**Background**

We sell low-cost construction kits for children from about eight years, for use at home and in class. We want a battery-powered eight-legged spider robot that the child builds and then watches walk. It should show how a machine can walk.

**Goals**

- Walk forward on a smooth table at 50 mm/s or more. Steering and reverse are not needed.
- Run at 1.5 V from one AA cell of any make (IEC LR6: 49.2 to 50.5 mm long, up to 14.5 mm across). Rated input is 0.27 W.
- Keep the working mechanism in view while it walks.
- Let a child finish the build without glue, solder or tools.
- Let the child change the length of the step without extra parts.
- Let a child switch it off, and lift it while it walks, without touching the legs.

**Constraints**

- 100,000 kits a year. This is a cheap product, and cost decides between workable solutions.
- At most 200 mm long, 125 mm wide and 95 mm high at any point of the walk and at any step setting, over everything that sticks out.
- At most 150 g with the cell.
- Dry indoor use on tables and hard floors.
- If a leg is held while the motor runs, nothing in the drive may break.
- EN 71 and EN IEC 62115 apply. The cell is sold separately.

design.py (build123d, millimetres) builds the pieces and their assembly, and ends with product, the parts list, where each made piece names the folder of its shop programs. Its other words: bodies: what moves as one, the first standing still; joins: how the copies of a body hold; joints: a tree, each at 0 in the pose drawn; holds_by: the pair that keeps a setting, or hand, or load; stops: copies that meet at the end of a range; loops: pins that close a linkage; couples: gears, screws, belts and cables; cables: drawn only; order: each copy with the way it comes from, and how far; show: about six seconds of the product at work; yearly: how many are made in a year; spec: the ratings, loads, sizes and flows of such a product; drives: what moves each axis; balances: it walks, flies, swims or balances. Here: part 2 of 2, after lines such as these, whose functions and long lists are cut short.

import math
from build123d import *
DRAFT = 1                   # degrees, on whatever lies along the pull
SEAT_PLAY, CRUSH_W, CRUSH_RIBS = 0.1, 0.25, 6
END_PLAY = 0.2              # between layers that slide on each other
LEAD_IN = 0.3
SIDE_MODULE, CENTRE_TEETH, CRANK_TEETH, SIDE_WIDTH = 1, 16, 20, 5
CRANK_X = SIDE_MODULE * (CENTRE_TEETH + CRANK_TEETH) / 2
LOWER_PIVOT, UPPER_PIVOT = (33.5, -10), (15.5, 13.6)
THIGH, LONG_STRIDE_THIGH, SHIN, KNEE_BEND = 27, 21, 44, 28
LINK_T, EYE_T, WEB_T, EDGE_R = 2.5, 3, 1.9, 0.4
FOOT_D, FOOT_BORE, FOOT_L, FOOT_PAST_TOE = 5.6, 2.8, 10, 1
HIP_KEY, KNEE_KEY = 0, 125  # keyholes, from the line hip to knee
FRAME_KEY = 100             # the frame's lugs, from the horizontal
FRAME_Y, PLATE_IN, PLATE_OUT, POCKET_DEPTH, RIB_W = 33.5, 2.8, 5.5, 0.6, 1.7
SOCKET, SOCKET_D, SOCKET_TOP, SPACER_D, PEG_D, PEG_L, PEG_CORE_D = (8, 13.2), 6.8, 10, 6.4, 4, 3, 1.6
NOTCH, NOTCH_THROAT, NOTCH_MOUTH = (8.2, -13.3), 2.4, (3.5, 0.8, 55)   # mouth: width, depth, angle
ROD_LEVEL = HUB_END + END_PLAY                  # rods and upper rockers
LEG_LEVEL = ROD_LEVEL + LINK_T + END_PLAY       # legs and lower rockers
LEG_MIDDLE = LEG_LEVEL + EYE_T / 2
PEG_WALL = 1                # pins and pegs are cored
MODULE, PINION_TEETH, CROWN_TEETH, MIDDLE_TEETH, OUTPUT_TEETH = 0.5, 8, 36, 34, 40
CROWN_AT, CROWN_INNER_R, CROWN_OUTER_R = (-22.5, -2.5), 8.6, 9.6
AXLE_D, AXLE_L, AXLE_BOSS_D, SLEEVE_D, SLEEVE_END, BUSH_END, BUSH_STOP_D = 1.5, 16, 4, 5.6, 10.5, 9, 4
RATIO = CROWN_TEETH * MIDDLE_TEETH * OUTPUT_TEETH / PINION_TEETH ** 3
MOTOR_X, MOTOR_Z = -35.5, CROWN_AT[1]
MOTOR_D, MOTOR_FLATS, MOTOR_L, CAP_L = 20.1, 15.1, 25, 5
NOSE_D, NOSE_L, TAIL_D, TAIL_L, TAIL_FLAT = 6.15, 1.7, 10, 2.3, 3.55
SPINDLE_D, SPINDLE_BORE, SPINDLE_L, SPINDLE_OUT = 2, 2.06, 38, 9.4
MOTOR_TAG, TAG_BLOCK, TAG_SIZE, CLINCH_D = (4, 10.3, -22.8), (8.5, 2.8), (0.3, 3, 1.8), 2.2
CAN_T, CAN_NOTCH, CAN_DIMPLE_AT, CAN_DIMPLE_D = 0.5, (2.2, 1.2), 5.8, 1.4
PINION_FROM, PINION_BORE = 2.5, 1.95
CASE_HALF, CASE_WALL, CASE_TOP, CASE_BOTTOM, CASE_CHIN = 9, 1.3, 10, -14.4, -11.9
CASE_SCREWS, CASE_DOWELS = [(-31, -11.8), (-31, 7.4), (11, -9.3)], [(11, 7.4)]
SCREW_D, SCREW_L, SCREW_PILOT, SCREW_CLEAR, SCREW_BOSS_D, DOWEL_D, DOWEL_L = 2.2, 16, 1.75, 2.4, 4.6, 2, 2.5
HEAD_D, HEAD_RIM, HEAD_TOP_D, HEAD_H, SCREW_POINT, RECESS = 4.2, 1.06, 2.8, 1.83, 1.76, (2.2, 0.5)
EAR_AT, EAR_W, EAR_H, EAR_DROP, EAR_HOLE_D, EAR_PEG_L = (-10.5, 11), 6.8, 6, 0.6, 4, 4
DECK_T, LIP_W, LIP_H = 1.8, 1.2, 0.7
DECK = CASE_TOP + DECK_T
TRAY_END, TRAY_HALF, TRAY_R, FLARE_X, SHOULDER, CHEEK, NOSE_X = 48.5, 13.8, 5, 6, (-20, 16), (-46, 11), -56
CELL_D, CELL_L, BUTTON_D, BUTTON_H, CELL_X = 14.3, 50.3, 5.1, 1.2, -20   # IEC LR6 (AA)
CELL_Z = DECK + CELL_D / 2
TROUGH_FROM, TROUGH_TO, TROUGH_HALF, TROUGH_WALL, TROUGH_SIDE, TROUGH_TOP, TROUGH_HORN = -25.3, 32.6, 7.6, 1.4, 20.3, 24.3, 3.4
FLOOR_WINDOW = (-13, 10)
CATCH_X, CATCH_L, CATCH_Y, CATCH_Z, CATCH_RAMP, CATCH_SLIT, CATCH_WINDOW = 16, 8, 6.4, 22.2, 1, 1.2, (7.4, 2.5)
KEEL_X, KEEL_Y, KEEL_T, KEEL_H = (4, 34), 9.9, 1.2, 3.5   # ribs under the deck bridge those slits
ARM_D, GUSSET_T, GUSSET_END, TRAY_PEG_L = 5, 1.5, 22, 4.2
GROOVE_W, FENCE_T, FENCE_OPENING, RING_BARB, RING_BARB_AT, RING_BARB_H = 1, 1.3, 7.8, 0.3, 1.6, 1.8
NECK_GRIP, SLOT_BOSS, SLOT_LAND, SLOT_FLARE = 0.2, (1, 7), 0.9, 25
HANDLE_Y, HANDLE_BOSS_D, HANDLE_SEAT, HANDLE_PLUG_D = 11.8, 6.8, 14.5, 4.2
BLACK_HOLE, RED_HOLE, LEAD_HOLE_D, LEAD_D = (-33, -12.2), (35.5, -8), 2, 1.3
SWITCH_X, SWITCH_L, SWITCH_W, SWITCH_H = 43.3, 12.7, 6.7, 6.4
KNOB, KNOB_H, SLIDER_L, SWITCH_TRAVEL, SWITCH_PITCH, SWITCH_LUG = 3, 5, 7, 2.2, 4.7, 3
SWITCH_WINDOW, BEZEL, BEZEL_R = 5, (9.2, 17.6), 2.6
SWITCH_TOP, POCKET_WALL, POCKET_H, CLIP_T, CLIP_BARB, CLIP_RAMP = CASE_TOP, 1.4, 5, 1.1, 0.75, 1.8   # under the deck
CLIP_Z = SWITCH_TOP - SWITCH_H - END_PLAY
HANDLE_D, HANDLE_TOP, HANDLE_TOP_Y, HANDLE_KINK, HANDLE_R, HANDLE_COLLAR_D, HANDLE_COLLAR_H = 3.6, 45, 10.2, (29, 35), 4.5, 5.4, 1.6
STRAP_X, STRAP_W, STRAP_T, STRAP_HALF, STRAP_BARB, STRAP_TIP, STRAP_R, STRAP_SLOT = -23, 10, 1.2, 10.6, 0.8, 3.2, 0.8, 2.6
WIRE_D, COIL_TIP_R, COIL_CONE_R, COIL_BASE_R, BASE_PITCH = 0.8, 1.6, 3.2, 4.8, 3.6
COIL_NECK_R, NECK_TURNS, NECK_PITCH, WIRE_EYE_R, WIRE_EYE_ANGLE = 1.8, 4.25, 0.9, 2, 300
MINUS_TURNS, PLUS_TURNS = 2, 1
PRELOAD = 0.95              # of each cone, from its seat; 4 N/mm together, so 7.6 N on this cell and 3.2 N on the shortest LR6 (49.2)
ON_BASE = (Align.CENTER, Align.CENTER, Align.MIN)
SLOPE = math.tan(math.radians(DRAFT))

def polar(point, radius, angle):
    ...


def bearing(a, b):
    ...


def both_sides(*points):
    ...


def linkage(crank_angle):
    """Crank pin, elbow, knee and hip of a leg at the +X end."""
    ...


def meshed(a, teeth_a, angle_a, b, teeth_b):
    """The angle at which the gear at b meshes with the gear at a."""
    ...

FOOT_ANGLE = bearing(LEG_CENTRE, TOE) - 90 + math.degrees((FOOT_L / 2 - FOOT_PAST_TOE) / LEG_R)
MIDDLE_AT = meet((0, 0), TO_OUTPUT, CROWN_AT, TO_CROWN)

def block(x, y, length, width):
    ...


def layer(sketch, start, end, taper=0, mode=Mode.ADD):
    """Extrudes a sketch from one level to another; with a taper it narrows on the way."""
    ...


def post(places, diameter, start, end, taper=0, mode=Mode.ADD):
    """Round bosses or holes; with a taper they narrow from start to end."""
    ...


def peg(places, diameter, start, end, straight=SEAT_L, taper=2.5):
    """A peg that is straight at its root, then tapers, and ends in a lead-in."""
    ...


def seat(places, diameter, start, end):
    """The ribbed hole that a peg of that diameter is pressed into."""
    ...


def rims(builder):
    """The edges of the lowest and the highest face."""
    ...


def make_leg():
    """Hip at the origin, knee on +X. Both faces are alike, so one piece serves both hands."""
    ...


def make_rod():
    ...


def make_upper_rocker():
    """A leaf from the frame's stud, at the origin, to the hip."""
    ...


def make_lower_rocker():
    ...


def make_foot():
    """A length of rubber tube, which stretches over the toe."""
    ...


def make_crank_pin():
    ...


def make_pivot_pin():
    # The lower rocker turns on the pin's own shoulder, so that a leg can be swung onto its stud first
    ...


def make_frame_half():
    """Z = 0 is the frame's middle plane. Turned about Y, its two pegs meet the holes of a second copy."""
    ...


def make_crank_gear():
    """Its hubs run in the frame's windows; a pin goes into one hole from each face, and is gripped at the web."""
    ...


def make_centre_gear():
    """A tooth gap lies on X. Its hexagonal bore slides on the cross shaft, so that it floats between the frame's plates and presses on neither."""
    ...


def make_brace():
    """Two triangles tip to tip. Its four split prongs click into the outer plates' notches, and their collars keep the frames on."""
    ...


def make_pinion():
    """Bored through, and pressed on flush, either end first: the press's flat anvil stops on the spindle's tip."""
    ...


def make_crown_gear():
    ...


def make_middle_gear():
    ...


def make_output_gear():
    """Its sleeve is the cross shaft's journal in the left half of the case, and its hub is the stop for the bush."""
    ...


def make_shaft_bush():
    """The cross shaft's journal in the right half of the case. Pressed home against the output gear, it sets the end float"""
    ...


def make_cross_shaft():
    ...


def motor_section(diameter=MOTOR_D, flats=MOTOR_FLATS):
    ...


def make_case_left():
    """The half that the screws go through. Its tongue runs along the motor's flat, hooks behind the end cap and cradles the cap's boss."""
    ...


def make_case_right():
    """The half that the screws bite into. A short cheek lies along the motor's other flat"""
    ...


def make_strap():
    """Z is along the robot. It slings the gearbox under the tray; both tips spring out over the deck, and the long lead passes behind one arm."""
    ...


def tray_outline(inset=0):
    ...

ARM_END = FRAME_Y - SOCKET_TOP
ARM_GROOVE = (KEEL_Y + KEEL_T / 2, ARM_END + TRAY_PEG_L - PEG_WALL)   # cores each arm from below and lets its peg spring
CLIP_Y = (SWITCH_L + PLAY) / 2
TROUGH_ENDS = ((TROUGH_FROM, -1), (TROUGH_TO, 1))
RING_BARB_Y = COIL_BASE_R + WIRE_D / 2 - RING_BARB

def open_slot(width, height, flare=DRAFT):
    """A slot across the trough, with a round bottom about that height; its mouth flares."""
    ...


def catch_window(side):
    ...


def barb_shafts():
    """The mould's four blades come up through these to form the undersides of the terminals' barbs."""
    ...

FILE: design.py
def make_tray():
    """Its origin is on the cross shaft. Four arms carry the side frames."""
    trough_x, trough_l, trough_out = (TROUGH_FROM + TROUGH_TO) / 2, TROUGH_TO - TROUGH_FROM, TROUGH_HALF + TROUGH_WALL
    with BuildPart() as tray:
        layer(tray_outline(), CASE_TOP, DECK + LIP_H)
        fillet(rims(tray), EDGE_R)
        layer(tray_outline(LIP_W), DECK, DECK + LIP_H, mode=Mode.SUBTRACT)

        # Arms with gussets, and between them the handle's sockets, each tied to them by a wall
        for side in (1, -1):
            for x in (SOCKET[0], -SOCKET[0]):
                with Locations(Location((x, 0, SOCKET[1]), (-side * 90, 0, 0))):
                    post([(0, 0)], ARM_D, trough_out - 0.5, ARM_END)
                    peg([(0, 0)], PEG_D, ARM_END, ARM_END + TRAY_PEG_L)
                layer(block(x, side * (trough_out + TRAY_HALF + 2) / 2, ARM_D + 0.2, TRAY_HALF + 3 - trough_out) & tray_outline(), DECK, SOCKET[1])
                with BuildSketch(Plane.XZ.offset(-side * (trough_out - 0.5))):
                    with Locations((x, SOCKET[1])):
                        Trapezoid(GUSSET_T, TROUGH_SIDE - SOCKET[1], 90 - DRAFT, align=(Align.CENTER, Align.MIN))
                with BuildSketch(Plane.XZ.offset(-side * GUSSET_END)):
                    with Locations((x, SOCKET[1])):
                        Trapezoid(GUSSET_T, ARM_D / 2 + 0.1, 90 - DRAFT, align=(Align.CENTER, Align.MIN))
                loft()
                layer(block(x, side * sum(ARM_GROOVE) / 2, GUSSET_T, ARM_GROOVE[1] - ARM_GROOVE[0]), CASE_TOP, SOCKET[1] + GUSSET_T / 2, DRAFT, Mode.SUBTRACT)
            post([(0, side * HANDLE_Y)], HANDLE_BOSS_D, CASE_TOP, HANDLE_SEAT, DRAFT)
            layer(block(0, side * (TRAY_HALF - GUSSET_T / 2), 2 * SOCKET[0] - ARM_D + GUSSET_T, GUSSET_T), DECK, HANDLE_SEAT - EDGE_R, DRAFT)
            seat([(0, side * HANDLE_Y)], HANDLE_PLUG_D, HANDLE_SEAT, CASE_TOP)

        # Trough for the AA cell: low sides and high ends
        layer(block(trough_x, 0, trough_l + 2 * TROUGH_WALL, 2 * trough_out), DECK, TROUGH_TOP, DRAFT)
        widen = 2 * (TROUGH_TOP - DECK) * SLOPE
        layer(block(trough_x, 0, trough_l + widen, 2 * TROUGH_HALF + widen), TROUGH_TOP, DECK, DRAFT, Mode.SUBTRACT)
        with BuildSketch(Plane.XZ):
            with Locations((trough_x, TROUGH_TOP)):
                Trapezoid(trough_l - TROUGH_HORN, TROUGH_TOP - TROUGH_SIDE, 70, rotation=180, align=(Align.CENTER, Align.MIN))
        extrude(amount=trough_out, both=True, mode=Mode.SUBTRACT)
        layer(block(sum(FLOOR_WINDOW) / 2, 0, FLOOR_WINDOW[1] - FLOOR_WINDOW[0], 2 * TROUGH_HALF), CASE_TOP, DECK, mode=Mode.SUBTRACT)

        # Seats of the terminals: groove and slots open upward, and a shaft under each barb lets the mould out
        neck_r, ledge = COIL_NECK_R + WIRE_D / 2, CELL_Z + RING_BARB_AT
        for wall, out in TROUGH_ENDS:
            fence = wall - out * (GROOVE_W + FENCE_T / 2)
            layer(block(fence, 0, FENCE_T, 2 * TROUGH_HALF + TROUGH_WALL), DECK, ledge + RING_BARB_H, DRAFT * 0.6)
            with BuildSketch(Plane.YZ.offset(wall - out * GROOVE_W / 2)):
                Polygon((RING_BARB_Y, ledge), (TROUGH_HALF + LEAD_IN, ledge), (TROUGH_HALF + LEAD_IN, ledge + RING_BARB_H),
                        (RING_BARB_Y + 3 * LEAD_IN, ledge + RING_BARB_H), (RING_BARB_Y, ledge + LEAD_IN), align=None)
                mirror(about=Plane.YZ)
            extrude(amount=GROOVE_W / 2 + LEAD_IN, both=True)
            extrude(Plane.YZ.offset(fence) * open_slot(FENCE_OPENING, CELL_Z), amount=FENCE_T / 2, both=True, mode=Mode.SUBTRACT)
            layer(block(wall + out * (TROUGH_WALL + SLOT_BOSS[0] / 2 - LEAD_IN), 0, SLOT_BOSS[0] + 2 * LEAD_IN, SLOT_BOSS[1]), DECK, CELL_Z + SLOT_LAND, DRAFT)
            extrude(Plane.YZ.offset(wall) * open_slot(2 * neck_r - NECK_GRIP, CELL_Z - NECK_GRIP / 2, SLOT_FLARE), amount=out * (TROUGH_WALL + SLOT_BOSS[0]), mode=Mode.SUBTRACT)
        add(barb_shafts(), mode=Mode.SUBTRACT)

        # Two catches reach over the cell; a window under each lets the mould out
        with BuildSketch(Plane.YZ.offset(CATCH_X)):
            back, rise = trough_out - (TROUGH_SIDE - DECK) * SLOPE, CATCH_Z - CATCH_RAMP - DECK
            Polygon((TROUGH_HALF, DECK), (trough_out - EDGE_R, DECK), (back, TROUGH_SIDE), (back - LEAD_IN, CATCH_Z + CATCH_RAMP), (TROUGH_HALF - END_PLAY, CATCH_Z + CATCH_RAMP),
                    (CATCH_Y, CATCH_Z + END_PLAY), (CATCH_Y, CATCH_Z), (TROUGH_HALF - rise * SLOPE, DECK + rise), align=None)
            mirror(about=Plane.YZ)
        extrude(amount=CATCH_WINDOW[0] / 2, both=True)
        with BuildSketch(Plane.XZ.shift_origin((CATCH_X, 0, 0))):
            with Locations(both_sides(((CATCH_L + CATCH_SLIT) / 2, TROUGH_TOP))):
                Trapezoid(CATCH_SLIT + widen, TROUGH_TOP - DECK, 90 - DRAFT, rotation=180, align=(Align.CENTER, Align.MIN))
        extrude(amount=trough_out, both=True, mode=Mode.SUBTRACT)
        for side in (1, -1):
            layer(catch_window(side), CASE_TOP, DECK, mode=Mode.SUBTRACT)
            layer(block(sum(KEEL_X) / 2, side * KEEL_Y, KEEL_X[1] - KEEL_X[0], KEEL_T), CASE_TOP, CASE_TOP - KEEL_H, DRAFT)

        # Bezel, window, walls and hooks for the switch
        lean = (SWITCH_TOP - CLIP_Z) * SLOPE
        with BuildSketch(Plane.XY.offset(DECK)):
            with Locations((SWITCH_X, 0)):
                RectangleRounded(*BEZEL, BEZEL_R)
                RectangleRounded(BEZEL[0] - 2 * LIP_W, BEZEL[1] - 2 * LIP_W, BEZEL_R - LIP_W, mode=Mode.SUBTRACT)
        extrude(amount=LIP_H)
        layer(block(SWITCH_X, 0, SWITCH_WINDOW, 2 * (CLIP_Y + lean)), SWITCH_TOP, DECK, mode=Mode.SUBTRACT)
        for side in (1, -1):
            layer(block(SWITCH_X + side * (SWITCH_W + SEAT_PLAY + POCKET_WALL) / 2, 0, POCKET_WALL, SWITCH_L), SWITCH_TOP, SWITCH_TOP - POCKET_H, DRAFT)
        with BuildSketch(Plane.YZ.offset(SWITCH_X)):
            Polygon((CLIP_Y + lean, SWITCH_TOP), (CLIP_Y, CLIP_Z), (CLIP_Y - CLIP_BARB, CLIP_Z), (CLIP_Y - CLIP_BARB, CLIP_Z - LEAD_IN), (CLIP_Y + LEAD_IN, CLIP_Z - CLIP_RAMP),
                    (CLIP_Y + CLIP_T - lean, CLIP_Z - CLIP_RAMP), (CLIP_Y + lean + CLIP_T, SWITCH_TOP), align=None)
            mirror(about=Plane.YZ)
        extrude(amount=SWITCH_WINDOW / 2, both=True)

        # Pegs and strap slots for the gearbox, holes for the leads
        ears = [(EAR_AT[0], side * EAR_AT[1]) for side in (1, -1)]
        peg(ears, EAR_HOLE_D, CASE_TOP, CASE_TOP - EAR_PEG_L)
        post(ears, EAR_HOLE_D - 2 * PEG_WALL, CASE_TOP - EAR_PEG_L, CASE_TOP, DRAFT, Mode.SUBTRACT)
        for side in (1, -1):
            layer(block(STRAP_X, side * (STRAP_HALF + STRAP_T - STRAP_SLOT / 2), STRAP_W + 2 * END_PLAY, STRAP_SLOT), CASE_TOP, DECK, mode=Mode.SUBTRACT)
        post([BLACK_HOLE, RED_HOLE], LEAD_HOLE_D, CASE_TOP, DECK, mode=Mode.SUBTRACT)
    return tray.part


def make_handle():
    """A loop of round rod in the XY plane, which thickens toward its plugs; its collars stand on Y = 0."""
    side = [(HANDLE_Y, 0), (HANDLE_Y, HANDLE_KINK[0] - HANDLE_SEAT), (HANDLE_TOP_Y, HANDLE_KINK[1] - HANDLE_SEAT), (HANDLE_TOP_Y, HANDLE_TOP - HANDLE_SEAT)]
    with BuildPart() as handle:
        with BuildLine():
            FilletPolyline(*side, *[(-x, y) for x, y in side[::-1]], radius=HANDLE_R)
        with BuildSketch(Plane((HANDLE_Y, 0, 0), x_dir=(0, 0, 1), z_dir=(0, 1, 0))):
            Circle(HANDLE_D / 2)
        sweep()
        with Locations(*[Location((x, 0, 0), (-90, 0, 0)) for x in (HANDLE_Y, -HANDLE_Y)]):
            peg([(0, 0)], HANDLE_COLLAR_D, 0, HANDLE_COLLAR_H)
            Cone(HANDLE_PLUG_D / 2 + 0.1, HANDLE_D / 2 + 0.02, HANDLE_KINK[0] - HANDLE_SEAT - 1, align=ON_BASE)
            peg([(0, 0)], HANDLE_PLUG_D, 0, CASE_TOP - HANDLE_SEAT + END_PLAY)
    return handle.part


# ---------------------------------------------------------------- terminals

def coil_plan(turns, room):
    """The wire's bends as (angle, radius, pitch): a flat tip, the cone at its free length, a flat base turn that runs inward, and the neck."""
    cone = [COIL_TIP_R + (COIL_CONE_R - COIL_TIP_R) * k / (2 * turns) for k in range(2 * turns + 1)]
    pitch = (room + (CELL_Z - DECK) * SLOPE + PRELOAD - WIRE_D - BASE_PITCH / 2) / turns
    return [(180, COIL_TIP_R, 0), *[(180, (a + b) / 2, pitch) for a, b in zip(cone, cone[1:])],
            (180, (COIL_CONE_R + COIL_BASE_R) / 2, BASE_PITCH), (180, COIL_BASE_R, 0), (180, (COIL_BASE_R + COIL_NECK_R) / 2, 0),
            (round(360 * NECK_TURNS), COIL_NECK_R, NECK_PITCH), (180, 2 * WIRE_D, 2 * NECK_PITCH)]


MINUS_COIL = coil_plan(MINUS_TURNS, CELL_X - TROUGH_FROM)
PLUS_COIL = coil_plan(PLUS_TURNS, TROUGH_TO - CELL_X - CELL_L)
COIL_START, COIL_STEP = (COIL_TIP_R, 0, WIRE_D / 2 - PRELOAD), 30


def coil_points(plan):
    """The wire's middle line. Z = 0 is the cell's pole, which the first turn presses on; +Y is down. It ends in an eye for the lead."""
    points, turned = [COIL_START], 0
    for angle, radius, pitch in plan:
        centre, z = polar(points[-1], -radius, turned), points[-1][2]
        points += [(*polar(centre, radius, turned + a), z + pitch * a / 360) for a in range(COIL_STEP, angle + 1, COIL_STEP)]
        turned += angle
    x, y, z = points[-1]
    ring = [polar((x, z + WIRE_EYE_R), WIRE_EYE_R, a - 90) for a in range(COIL_STEP, WIRE_EYE_ANGLE + 1, COIL_STEP)]
    return points + [(u, y, v) for u, v in ring]


def terminal(plan):
    points = coil_points(plan)
    lengths = len(points) // 6
    with BuildPart() as wire:
        with BuildLine(mode=Mode.PRIVATE):
            path = Spline(points)
        with BuildSketch(Plane(path @ 0, z_dir=path % 0)):
            Circle(WIRE_D / 2)
        sweep(path=Wire([path.trim(k / lengths, (k + 1) / lengths) for k in range(lengths)]), is_frenet=True)
    return wire.part


def make_minus_terminal():
    return terminal(MINUS_COIL)


def make_plus_terminal():
    return terminal(PLUS_COIL)


# ---------------------------------------------------------------- bought parts

def make_motor_can():
    with BuildPart() as can:
        layer(motor_section(), 0, CAP_L - MOTOR_L)
        fillet(can.edges().group_by(Axis.Z)[-1], 0.6)
        post([(0, 0)], NOSE_D, 0, NOSE_L)
        for side in (1, -1):    # a notch in each flat, and on each round a magnet's stop and a tab clinched into the cap
            layer(block(0, side * MOTOR_FLATS / 2, CAN_NOTCH[0], 2 * CAN_T), CAP_L - MOTOR_L, CAP_L - MOTOR_L + CAN_NOTCH[1], mode=Mode.SUBTRACT)
            with Locations(Location((side * MOTOR_D / 2, 0, -CAN_DIMPLE_AT), (0, 90, 0))):
                Cylinder(CAN_DIMPLE_D / 2, 2 * CAN_T, mode=Mode.SUBTRACT)
            layer(block(side * (MOTOR_D - CAN_T - EDGE_R) / 2, 0, CAN_T, CAN_DIMPLE_D), CAP_L - MOTOR_L, CAP_L / 2 - MOTOR_L)
        post([(0, 0)], SPINDLE_BORE, -MOTOR_L, NOSE_L, mode=Mode.SUBTRACT)
    return can.part


def make_motor_cap():
    with BuildPart() as cap:
        layer(motor_section(), CAP_L - MOTOR_L, -MOTOR_L)
        fillet(cap.edges().group_by(Axis.Z)[0], EDGE_R)
        post([(0, 0)], TAIL_D, -MOTOR_L, -MOTOR_L - TAIL_L)
        layer(block(0, -TAIL_FLAT - TAIL_D / 2, TAIL_D, TAIL_D), -MOTOR_L, -MOTOR_L - TAIL_L, mode=Mode.SUBTRACT)
        layer(block(0, MOTOR_FLATS / 2, *TAG_BLOCK), CAP_L - MOTOR_L - EDGE_R, EDGE_R - MOTOR_L)
        with Locations(*[(side * MOTOR_TAG[0], MOTOR_TAG[1], MOTOR_TAG[2]) for side in (1, -1)]):
            Box(*TAG_SIZE, align=(Align.CENTER, Align.MAX, Align.CENTER))
        for x in (MOTOR_D / 2, -MOTOR_D / 2):   # grooves for the can's two clinching tabs
            post([(x, 0)], CLINCH_D, CAP_L - MOTOR_L, -MOTOR_L, mode=Mode.SUBTRACT)
        post([(0, 0)], SPINDLE_BORE, 0, -MOTOR_L - TAIL_L, mode=Mode.SUBTRACT)
    return cap.part


def make_motor_spindle():
    with BuildPart() as spindle:
        post([(0, 0)], SPINDLE_D, SPINDLE_OUT, SPINDLE_OUT - SPINDLE_L)
        chamfer(spindle.edges().filter_by(GeomType.CIRCLE), LEAD_IN)
    return spindle.part


def make_switch_body():
    with BuildPart() as body:
        layer(block(0, 0, SWITCH_W, SWITCH_L), 0, -SWITCH_H)
        layer(block(0, 0, KNOB + 0.6, SLIDER_L + SWITCH_TRAVEL), 0, -1.5, mode=Mode.SUBTRACT)
        for k in (-1, 0, 1):
            layer(block(0, k * SWITCH_PITCH, 1.6, 0.4), -SWITCH_H, -SWITCH_H - SWITCH_LUG)
    return body.part


def make_switch_slider():
    with BuildPart() as slider:
        layer(block(0, 0, KNOB + 0.5, SLIDER_L), 0, -1.45)
        layer(block(0, 0, KNOB, KNOB), 0, KNOB_H)
        chamfer(slider.edges().group_by(Axis.Z)[-1], LEAD_IN)
    return slider.part


def make_cell():
    with BuildPart() as cell:
        post([(0, 0)], CELL_D, 0, CELL_L - BUTTON_H)
        chamfer(cell.edges().filter_by(GeomType.CIRCLE), EDGE_R)
        post([(0, 0)], BUTTON_D, CELL_L - BUTTON_H, CELL_L)
    return cell.part


def make_axle():
    with BuildPart() as axle:
        post([(0, 0)], AXLE_D, 0, AXLE_L)
        chamfer(axle.edges().filter_by(GeomType.CIRCLE), 0.15)
    return axle.part


def make_screw():
    with BuildPart() as screw:
        with BuildSketch(Plane.XZ):
            Polygon((0, -SCREW_L), (0.2, -SCREW_L), (SCREW_D / 2, SCREW_POINT - SCREW_L), (SCREW_D / 2, 0),
                    (HEAD_D / 2, 0), (HEAD_D / 2, HEAD_RIM), (HEAD_TOP_D / 2, HEAD_H), (0, HEAD_H), align=None)
        revolve(axis=Axis.Z)
        for length, width in (RECESS, RECESS[::-1]):
            layer(block(0, 0, length, width), HEAD_H, HEAD_H / 2, mode=Mode.SUBTRACT)
    return screw.part


# ---------------------------------------------------------------- where everything stands

class Leg:
    """One of the eight legs. side: -1 left, 1 right; end: -1 front, 1 rear; face: 1 outer, -1 inner."""

    def __init__(self, side, end, face):
        self.side, self.end, self.out = side, end, side * face
        self.gear = f"{SIDES[side]} {ENDS[end]} crank"
        self.name = f"{SIDES[side]} {ENDS[end]} {FACES[face]}"
        self.crank_angle = 180 if face > 0 else 0   # as timed: the outer pins innermost, the inner pins outermost
        self.pin, self.elbow, self.knee, self.hip = linkage(self.crank_angle)
        thigh = bearing(self.hip, self.knee)
        self.foot_angle = thigh + FOOT_ANGLE
        self.sole = polar(polar(self.knee, SHIN, thigh - KNEE_BEND), FOOT_PAST_TOE, self.foot_angle)

    def point(self, at, level):
        return [self.end * at[0], self.side * FRAME_Y + self.out * level, SHAFT_Z + at[1]]

    def way(self, angle):
        x, z = polar((0, 0), 1, angle)
        return [self.end * x, 0, z]

    def place(self, at, angle, level, normal=None):
        return Plane(self.point(at, level), x_dir=self.way(angle), z_dir=(0, normal or self.out, 0)).location

    def link(self, start, end, level, normal=None):
        return self.place(start, bearing(start, end), level, normal)

    def foot(self):
        return Plane(self.point(self.sole, LEG_MIDDLE), x_dir=(0, 1, 0), z_dir=self.way(self.foot_angle + 180)).location


SIDES, ENDS, FACES = {-1: "left", 1: "right"}, {-1: "front", 1: "rear"}, {1: "outer", -1: "inner"}
LEGS = [Leg(side, end, face) for side in SIDES for end in ENDS for face in FACES]
SHAFT_Z = max(FOOT_D / 2 * abs(math.cos(math.radians(leg.foot_angle))) - leg.sole[1] for leg in LEGS)
MIDDLE_ANGLE = meshed((0, 0), OUTPUT_TEETH, 0, MIDDLE_AT, PINION_TEETH)
CROWN_ANGLE = meshed(MIDDLE_AT, MIDDLE_TEETH, MIDDLE_ANGLE, CROWN_AT, PINION_TEETH)
PINION_ANGLE = (180 - CROWN_ANGLE * CROWN_TEETH) / PINION_TEETH


def across(at=(0, 0), y=0, angle=0, normal=-1):
    """A piece whose Z runs across the robot and whose Y is up."""
    return Plane((at[0], y, SHAFT_Z + at[1]), x_dir=(-normal, 0, 0), z_dir=(0, normal, 0)).location * Rot(0, 0, angle)


def along(x, height, way=1, angle=0):
    """A piece whose Z runs along the robot and whose X is across."""
    return Plane((x, 0, SHAFT_Z + height), x_dir=(0, way, 0), z_dir=(way, 0, 0)).location * Rot(0, 0, angle)


MOTOR_PLACE = along(MOTOR_X, MOTOR_Z, angle=-90)
MINUS_PLACE, PLUS_PLACE = along(CELL_X, CELL_Z, -1, 180), along(CELL_X + CELL_L, CELL_Z, 1, 180)

if __name__ == "__main__":
    frame_half, crank_gear, centre_gear = make_frame_half(), make_crank_gear(), make_centre_gear()
    leg_bar, rod, upper_rocker, lower_rocker = make_leg(), make_rod(), make_upper_rocker(), make_lower_rocker()
    foot, crank_pin, pivot_pin, axle, screw = make_foot(), make_crank_pin(), make_pivot_pin(), make_axle(), make_screw()
    assembly = Compound(children=[
        Location((0, 0, SHAFT_Z)) * make_tray(),  # Tray-1
        along(0, HANDLE_SEAT) * make_handle(),  # Handle-1
        along(STRAP_X, 0) * make_strap(),  # Strap-1
        Location((0, 0, SHAFT_Z + NOTCH[1])) * make_brace(),  # Brace-1
        along(CELL_X, CELL_Z) * make_cell(),  # Cell-1
        MINUS_PLACE * make_minus_terminal(),  # Minus terminal-1
        PLUS_PLACE * make_plus_terminal(),  # Plus terminal-1
        Location((SWITCH_X, 0, SHAFT_Z + SWITCH_TOP)) * make_switch_body(),  # Switch-1
        Location((SWITCH_X, SWITCH_TRAVEL / 2, SHAFT_Z + SWITCH_TOP)) * make_switch_slider(),  # Switch slider-1
        across() * make_case_left(),  # Gearbox left half-1
        across() * make_case_right(),  # Gearbox right half-1
        *[across(at, -CASE_HALF) * screw for at in CASE_SCREWS],  # Case screw
        *[across(at, AXLE_L / 2) * axle for at in (CROWN_AT, MIDDLE_AT)],  # Axle
        MOTOR_PLACE * make_motor_can(),  # Motor-1
        MOTOR_PLACE * make_motor_cap(),  # Motor end cap-1
        MOTOR_PLACE * make_motor_spindle(),  # Motor shaft-1
        along(MOTOR_X + PINION_FROM, MOTOR_Z, angle=PINION_ANGLE) * make_pinion(),  # Pinion-1
        across(CROWN_AT, angle=CROWN_ANGLE) * make_crown_gear(),  # Crown gear-1
        across(MIDDLE_AT, angle=MIDDLE_ANGLE) * make_middle_gear(),  # Middle gear-1
        across() * make_output_gear(),  # Output gear-1
        across(normal=1) * make_shaft_bush(),  # Shaft bush-1
        across() * make_cross_shaft(),  # Cross shaft-1
        *[across(y=side * FRAME_Y, normal=side * face) * frame_half for side in SIDES for face in FACES],  # Frame half
        *[across(y=side * FRAME_Y) * centre_gear for side in SIDES],  # Centre gear
        *[across((end * CRANK_X, 0), side * FRAME_Y) * crank_gear for side in SIDES for end in ENDS],  # Crank gear
        *[leg.link(leg.pin, leg.knee, ROD_LEVEL) * rod for leg in LEGS],  # Rod
        *[leg.link(UPPER_PIVOT, leg.hip, ROD_LEVEL) * upper_rocker for leg in LEGS],  # Upper rocker
        *[leg.link(LOWER_PIVOT, leg.elbow, LEG_MIDDLE) * lower_rocker for leg in LEGS],  # Lower rocker
        *[leg.link(leg.hip, leg.knee, LEG_MIDDLE, -leg.end) * leg_bar for leg in LEGS],  # Leg
        *[leg.foot() * foot for leg in LEGS],  # Foot
        *[leg.place(leg.pin, 0, LEG_LEVEL) * crank_pin for leg in LEGS],  # Crank pin
        *[leg.place(LOWER_PIVOT, 0, LEG_LEVEL + EYE_T + END_PLAY) * pivot_pin for leg in LEGS],  # Pivot pin
    ])


# ---------------------------------------------------------------- the product

UP, DOWN, LEFT, RIGHT, FORWARD, BACK = [0, 0, 1], [0, 0, -1], [0, -1, 0], [0, 1, 0], [-1, 0, 0], [1, 0, 0]
BLUE, SMOKE, GREEN = "translucent #6a68e0 plastic", "translucent #8c8983 plastic", "#4fbf5a plastic"
MOTOR = "DC motor, frame 130, 1.5 V 0.27 W 11000 rpm"
SWITCH = "slide switch SPDT 30 V 2 A"
NUMBERED = list(enumerate(LEGS, 1))


def spot(x, y, height):
    return [x, y, SHAFT_Z + height]


def made(name, material, finish, **more):
    return {name: {"folder": name.lower().replace(" ", "_"), "material": material, "finish": finish, **more}}


def hinge(name, on, moves, point, axis=LEFT, **more):
    return {"name": name, "type": "hinge", "on": on, "moves": moves, "at": point, "axis": axis, **more}


def half_of(leg):
    return f"Frame half-{(2 if leg.side > 0 else 0) + (1 if leg.out == leg.side else 2)}"


def crank_of(side, end):
    return f"Crank gear-{(2 if side > 0 else 0) + (2 if end > 0 else 1)}"


def rocking_angles(crank_angle):
    pin, elbow, knee, hip = linkage(crank_angle)
    return {"knee": bearing(hip, knee) - bearing(pin, knee), "lower pivot": bearing(LOWER_PIVOT, elbow), "upper pivot": bearing(UPPER_PIVOT, hip)}


def swing(leg, joint):
    """How far one turn of the crank rocks that joint each way, with the knee in its short-stride hole."""
    angles = [leg.end * (rocking_angles(a)[joint] - rocking_angles(leg.crank_angle)[joint]) for a in range(360)]
    return [math.floor(min(angles)), math.ceil(max(angles))]


def leg_joints(leg):
    rockers = (("knee", f"{leg.name} rod", "leg", leg.knee, LEG_MIDDLE), ("lower pivot", "body", "lower rocker", LOWER_PIVOT, LEG_MIDDLE),
               ("upper pivot", "body", "upper rocker", UPPER_PIVOT, ROD_LEVEL + LINK_T / 2))
    return [hinge(f"{leg.name} crank pin", leg.gear, f"{leg.name} rod", leg.point(leg.pin, ROD_LEVEL + LINK_T / 2)),
            *[hinge(f"{leg.name} {joint}", on, f"{leg.name} {link}", leg.point(point, level), range=swing(leg, joint)) for joint, on, link, point, level in rockers]]


def leg_steps(n, leg):
    """Each link goes through its keyhole and is turned to lock; then the set is hung on the frame's stud and pinned."""
    out, back = [0, leg.out, 0], [0, -leg.out, 0]
    thigh, rod_angle, upper = bearing(leg.hip, leg.knee), bearing(leg.pin, leg.knee), bearing(UPPER_PIVOT, leg.hip)

    def turn(point, angle):
        return {"at": leg.point(point, LEG_MIDDLE), "axis": [0, -leg.end, 0], "angle": angle}

    return [{"group": f"{leg.name} leg set", "steps": [
                {"put": [f"Leg-{n}"]},
                {"put": [f"Upper rocker-{n}"], "turn": turn(leg.hip, thigh + HIP_KEY - upper), "from": back, "travel": 12},
                {"put": [f"Rod-{n}"], "turn": turn(leg.knee, thigh + KNEE_KEY - rod_angle), "from": back, "travel": 12},
                {"put": [f"Lower rocker-{n}"], "turn": turn(leg.elbow, rod_angle - bearing(LOWER_PIVOT, leg.elbow)), "from": out, "travel": 12}]},
            {"put": [f"@{leg.name} leg set"], "turn": turn(UPPER_PIVOT, FRAME_KEY - upper), "from": out, "travel": 20},
            {"put": [f"Pivot pin-{n}", f"Crank pin-{n}"], "from": out, "travel": 25}]


def frame_steps(side):
    k, out = (2 if side > 0 else 1), [0, side, 0]
    return [{"group": f"{SIDES[side]} frame", "steps": [
                {"put": [f"Frame half-{2 * k}"]},
                {"put": [crank_of(side, end) for end in ENDS], "from": out, "travel": 20},
                {"put": [f"Centre gear-{k}"], "from": out, "travel": 20},
                {"put": [f"Frame half-{2 * k - 1}"], "from": out, "travel": 20},
                *[step for n, leg in NUMBERED if leg.side == side for step in leg_steps(n, leg)]]},
            {"put": [f"@{SIDES[side]} frame"], "from": out, "travel": 45}]


def lead(colour, *stations):
    return {"d": LEAD_D, "finish": f"{colour} plastic", "through": [["body", spot(*point), way] for point, way in stations]}


def eye(place, plan, way):
    """That side of a terminal's eye."""
    ring = [(place * Pos(point)).position for point in coil_points(plan)[-WIRE_EYE_ANGLE // COIL_STEP:]]
    point = max(ring, key=Vector(way).dot)
    return point.X, point.Y, point.Z - SHAFT_Z


TAG_X, TAG_Y, LUG_Z = MOTOR_X + MOTOR_TAG[2], MOTOR_TAG[1], SWITCH_TOP - SWITCH_H - SWITCH_LUG + LEAD_D / 2
CASE_LEAD_Y = -(CASE_HALF + STRAP_HALF) / 2   # over the shaft's boss, under the ear and behind the strap, which keep it off the cranks

product = {
    "name": "Eight-legged walking spider kit",
    "yearly": 100000,
    "pieces": {
        **made("Tray", "ABS", BLUE), **made("Handle", "ABS", BLUE), **made("Strap", "ABS", BLUE), **made("Brace", "ABS", BLUE),
        **made("Frame half", "ABS", BLUE), **made("Centre gear", "ABS", BLUE), **made("Crank gear", "ABS", BLUE),
        **made("Crank pin", "ABS", BLUE), **made("Pivot pin", "ABS", BLUE),
        **made("Leg", "ABS", SMOKE), **made("Rod", "ABS", SMOKE), **made("Upper rocker", "ABS", SMOKE), **made("Lower rocker", "ABS", SMOKE),
        **made("Foot", "silicone", "#ff2a8d rubber"),
        **made("Gearbox left half", "ABS", "clear"), **made("Gearbox right half", "ABS", "clear"),
        **made("Pinion", "acetal (POM)", "white plastic"), **made("Crown gear", "PA6", "white plastic"),
        **made("Middle gear", "acetal (POM)", GREEN), **made("Output gear", "PA6", GREEN), **made("Shaft bush", "acetal (POM)", "white plastic"),
        **made("Cross shaft", "mild steel S235", "nickel"),   # bright drawn and unleaded, as children handle it
        **made("Minus terminal", "spring steel", "nickel", flexible=True), **made("Plus terminal", "spring steel", "nickel", flexible=True),
        "Motor": {"bought": MOTOR, "finish": "zinc steel", "material": "steel", "grams": 14.5},
        "Motor end cap": {"bought": MOTOR, "finish": "#f4f1e6 plastic", "material": "PA6", "grams": 1.5},
        "Motor shaft": {"bought": MOTOR, "finish": "steel", "material": "steel", "grams": 1},
        "Switch": {"bought": SWITCH, "finish": "#55565a plastic", "material": "steel", "grams": 1.1},
        "Switch slider": {"bought": SWITCH, "finish": "black plastic", "material": "PA6", "grams": 0.1},
        "Cell": {"bought": "CELL AA", "grams": 23},
        "Axle": {"bought": f"ISO2338 {AXLE_D}x{AXLE_L}"},
        "Case screw": {"bought": f"TAPPING {SCREW_D}x{SCREW_L}", "finish": "blackened steel"},
    },
    "bodies": {
        "body": ["Tray-1"],
        "switch slider": ["Switch slider-1"],
        "rotor": ["Motor shaft-1", "Pinion-1"],
        "crown gear": ["Crown gear-1"],
        "middle gear": ["Middle gear-1"],
        "cross shaft": ["Cross shaft-1", "Output gear-1", "Shaft bush-1", "Centre gear-1", "Centre gear-2"],
        **{f"{SIDES[side]} {ENDS[end]} crank": [crank_of(side, end), *[f"Crank pin-{n}" for n, leg in NUMBERED if (leg.side, leg.end) == (side, end)]]
           for side in SIDES for end in ENDS},
        **{f"{leg.name} {link.lower()}": [f"{link}-{n}"] for n, leg in NUMBERED for link in ("Rod", "Upper rocker", "Lower rocker")},
        **{f"{leg.name} leg": [f"Leg-{n}", f"Foot-{n}"] for n, leg in NUMBERED},
    },
    "joins": [
        ["Pinion-1", "Motor shaft-1", "press"],
        *[[name, "Cross shaft-1", "press"] for name in ("Output gear-1", "Shaft bush-1")],
        *[["Tray-1", name, "press"] for name in ("Gearbox left half-1", "Gearbox right half-1", "Handle-1", "Frame half-2", "Frame half-4")],
        *[[name, "Tray-1", "snap"] for name in ("Strap-1", "Switch-1", "Cell-1", "Minus terminal-1", "Plus terminal-1")],
        ["Frame half-1", "Frame half-2", "press"], ["Frame half-3", "Frame half-4", "press"],
        *[["Brace-1", name, "snap"] for name in ("Frame half-1", "Frame half-3")],
        *[[f"Crank pin-{n}", crank_of(leg.side, leg.end), "press"] for n, leg in NUMBERED],
        *[[f"Pivot pin-{n}", half_of(leg), "press"] for n, leg in NUMBERED],
        *[[f"Foot-{n}", f"Leg-{n}", "press"] for n, leg in NUMBERED],   # stretched over the toe
    ],
    "joints": [
        hinge("cross shaft", "body", "cross shaft", spot(0, 0, 0)),
        hinge("middle gear", "body", "middle gear", spot(MIDDLE_AT[0], 0, MIDDLE_AT[1])),
        hinge("crown gear", "body", "crown gear", spot(CROWN_AT[0], 0, CROWN_AT[1])),
        hinge("rotor", "body", "rotor", spot(MOTOR_X, 0, MOTOR_Z), BACK),
        *[hinge(f"{SIDES[side]} {ENDS[end]} crank", "body", f"{SIDES[side]} {ENDS[end]} crank", spot(end * CRANK_X, side * FRAME_Y, 0)) for side in SIDES for end in ENDS],
        *[joint for leg in LEGS for joint in leg_joints(leg)],
        {"name": "switch", "type": "slide", "on": "body", "moves": "switch slider", "at": spot(SWITCH_X, 0, SWITCH_TOP), "axis": LEFT,
         "range": [0, SWITCH_TRAVEL], "holds_by": ["Switch slider-1", "Switch-1"]},
    ],
    "stops": [{"joint": "switch", "at": end, "between": ["Switch slider-1", "Switch-1"]} for end in (0, SWITCH_TRAVEL)],
    "loops": [{"between": [f"{leg.name} {a}", f"{leg.name} {b}"], "at": leg.point(point, LEG_MIDDLE), "axis": LEFT}
              for leg in LEGS for a, b, point in (("rod", "lower rocker", leg.elbow), ("upper rocker", "leg", leg.hip))],
    "couples": [
        {"follows": "middle gear", "drive": "cross shaft", "ratio": -OUTPUT_TEETH / PINION_TEETH, "between": ["Middle gear-1", "Output gear-1"]},
        {"follows": "crown gear", "drive": "middle gear", "ratio": -MIDDLE_TEETH / PINION_TEETH, "between": ["Crown gear-1", "Middle gear-1"]},
        {"follows": "rotor", "drive": "crown gear", "ratio": -CROWN_TEETH / PINION_TEETH, "between": ["Pinion-1", "Crown gear-1"]},
        *[{"follows": f"{SIDES[side]} {ENDS[end]} crank", "drive": "cross shaft", "ratio": -CENTRE_TEETH / CRANK_TEETH,
           "between": [crank_of(side, end), f"Centre gear-{k}"]} for k, side in enumerate(SIDES, 1) for end in ENDS],
    ],
    # The motor gives 0.15 mN m at its listed 180 mA and 1.2 mN m stalled; the three greased stages pass on 60 % of it.
    # The side gears' hubs and the legs' pivots get a smear of the same silicone grease as they go together (friction 0.15)
    # Walking then asks 5.3 mN m of the shaft on average, 6.6 r.m.s. and 13 for a moment as the body rises (22 if it runs dry, a third of the peak),
    # and covers 45 mm a crank turn (67 from the legs' upper holes).
    "drives": [{"joint": "cross shaft", "by": ["Motor-1", "Motor shaft-1"], "rated": round(0.00015 * RATIO * 0.6, 4), "peak": round(0.0012 * RATIO * 0.6, 3),
                "speed": round(11000 * 6 / RATIO), "brake": False}],
    "balances": True,   # it walks: four feet push the body up by some 5 mm in each step while the other four swing forward
    # One rail: an alkaline AA cell, 1.5 V, up to 0.18 A walking and 1.2 A stalled, on leads of 0.2 mm2. No board, fuse, brake or sensor.
    # Plus terminal - short red lead - switch, which is the only stop - long red lead - motor - black lead - minus terminal.
    # The leads are soldered to switch and motor, and twisted onto the terminals' eyes.
    "cables": [
        lead("red", (eye(PLUS_PLACE, PLUS_COIL, RIGHT), UP), ((37.3, -3, 25.3), [-0.35, -1, 0]), ((*RED_HOLE, 20), DOWN), ((*RED_HOLE, DECK), DOWN), ((*RED_HOLE, 7.5), DOWN),
             ((SWITCH_X, -SWITCH_PITCH, LUG_Z), [1, 0.2, 0])),
        lead("red", ((SWITCH_X, 0, LUG_Z), [-1, 0, -0.2]), ((33, -2, 1), [-1, -0.4, 0.2]), ((14, CASE_LEAD_Y, 4.5), [-1, 0, 0.1]), ((0, CASE_LEAD_Y, 5.2), [-1, 0, -0.1]),
             ((EAR_AT[0], CASE_LEAD_Y, 1.5), FORWARD), ((STRAP_X, CASE_LEAD_Y, 2), FORWARD), ((-37, CASE_LEAD_Y, 2), FORWARD), ((-46.5, -9, 6), [-0.7, 0.45, 0.55]),
             ((-49, 0, 8.8), RIGHT), ((-51, 8.7, 6.3), [-0.55, 0.6, -0.55]), ((TAG_X, TAG_Y, MOTOR_Z + MOTOR_TAG[0]), [-0.85, -0.1, -0.5])),
        lead("black", (eye(MINUS_PLACE, MINUS_COIL, FORWARD), UP), ((-32.5, -6, 25), LEFT), ((*BLACK_HOLE, 18), DOWN), ((*BLACK_HOLE, CASE_TOP), DOWN),
             ((-38, -12, 5), [-1, 0.1, 0]), ((-43.5, -7, 7.3), [-0.25, 1, 0.4]), ((-44, 0, 8.8), RIGHT), ((-45, 9, 5.5), [-0.25, 0.6, -0.8]), ((-50, 11.5, -3.5), [-0.8, 0, -0.6]),
             ((TAG_X, TAG_Y, MOTOR_Z - MOTOR_TAG[0]), [-1, -0.2, 0])),
    ],

    "order": [
        {"put": ["Gearbox right half-1"]},
        {"put": ["Axle-1", "Axle-2"], "from": LEFT, "travel": 20},
        {"put": ["Crown gear-1"], "from": LEFT, "travel": 20},
        {"group": "motor", "steps": [{"put": ["Motor-1", "Motor end cap-1", "Motor shaft-1"]}, {"put": ["Pinion-1"], "from": BACK, "travel": 12}]},
        {"put": ["@motor"], "from": LEFT, "travel": 25},
        {"put": ["Middle gear-1"], "from": LEFT, "travel": 20},
        # The shaft's end stands on the floor of the press's nest, whose top stops the gear; the bush then stops on the gear
        {"group": "output", "steps": [{"put": ["Cross shaft-1"]}, {"put": ["Output gear-1"], "from": LEFT, "travel": 45}, {"put": ["Shaft bush-1"], "from": RIGHT, "travel": 45}]},
        {"put": ["@output"], "from": LEFT, "travel": 55},
        {"put": ["Gearbox left half-1"], "from": LEFT, "travel": 45},
        {"put": ["Case screw-1", "Case screw-2", "Case screw-3"], "from": LEFT, "travel": 20},
        {"put": ["Tray-1"], "from": UP, "travel": 20},
        {"put": ["Strap-1"], "from": DOWN, "travel": 35},
        {"put": ["Switch-1", "Switch slider-1"], "from": DOWN, "travel": 30},
        {"put": ["Handle-1"], "from": UP, "travel": 20},
        {"put": ["Minus terminal-1", "Plus terminal-1"], "from": UP, "travel": 15},
        *frame_steps(-1), *frame_steps(1),
        {"put": ["Brace-1"], "from": DOWN, "travel": 20},
        *[{"put": [f"Foot-{n}"], "from": leg.way(leg.foot_angle), "travel": 12} for n, leg in NUMBERED],
        {"put": ["Cell-1"], "path": [[0, 0, 14], [60, 0, 0]]},
    ],
    "show": [{"move": {"switch": SWITCH_TRAVEL}, "seconds": 0.5}, {"move": {"cross shaft": 1800}, "seconds": 5, "steady": True}, {"move": {"switch": 0}, "seconds": 0.5}],
    "spec": {"size": [155, 110, 75], "grams": 110 + 23, "volts": 1.5, "watts": 0.27},
}
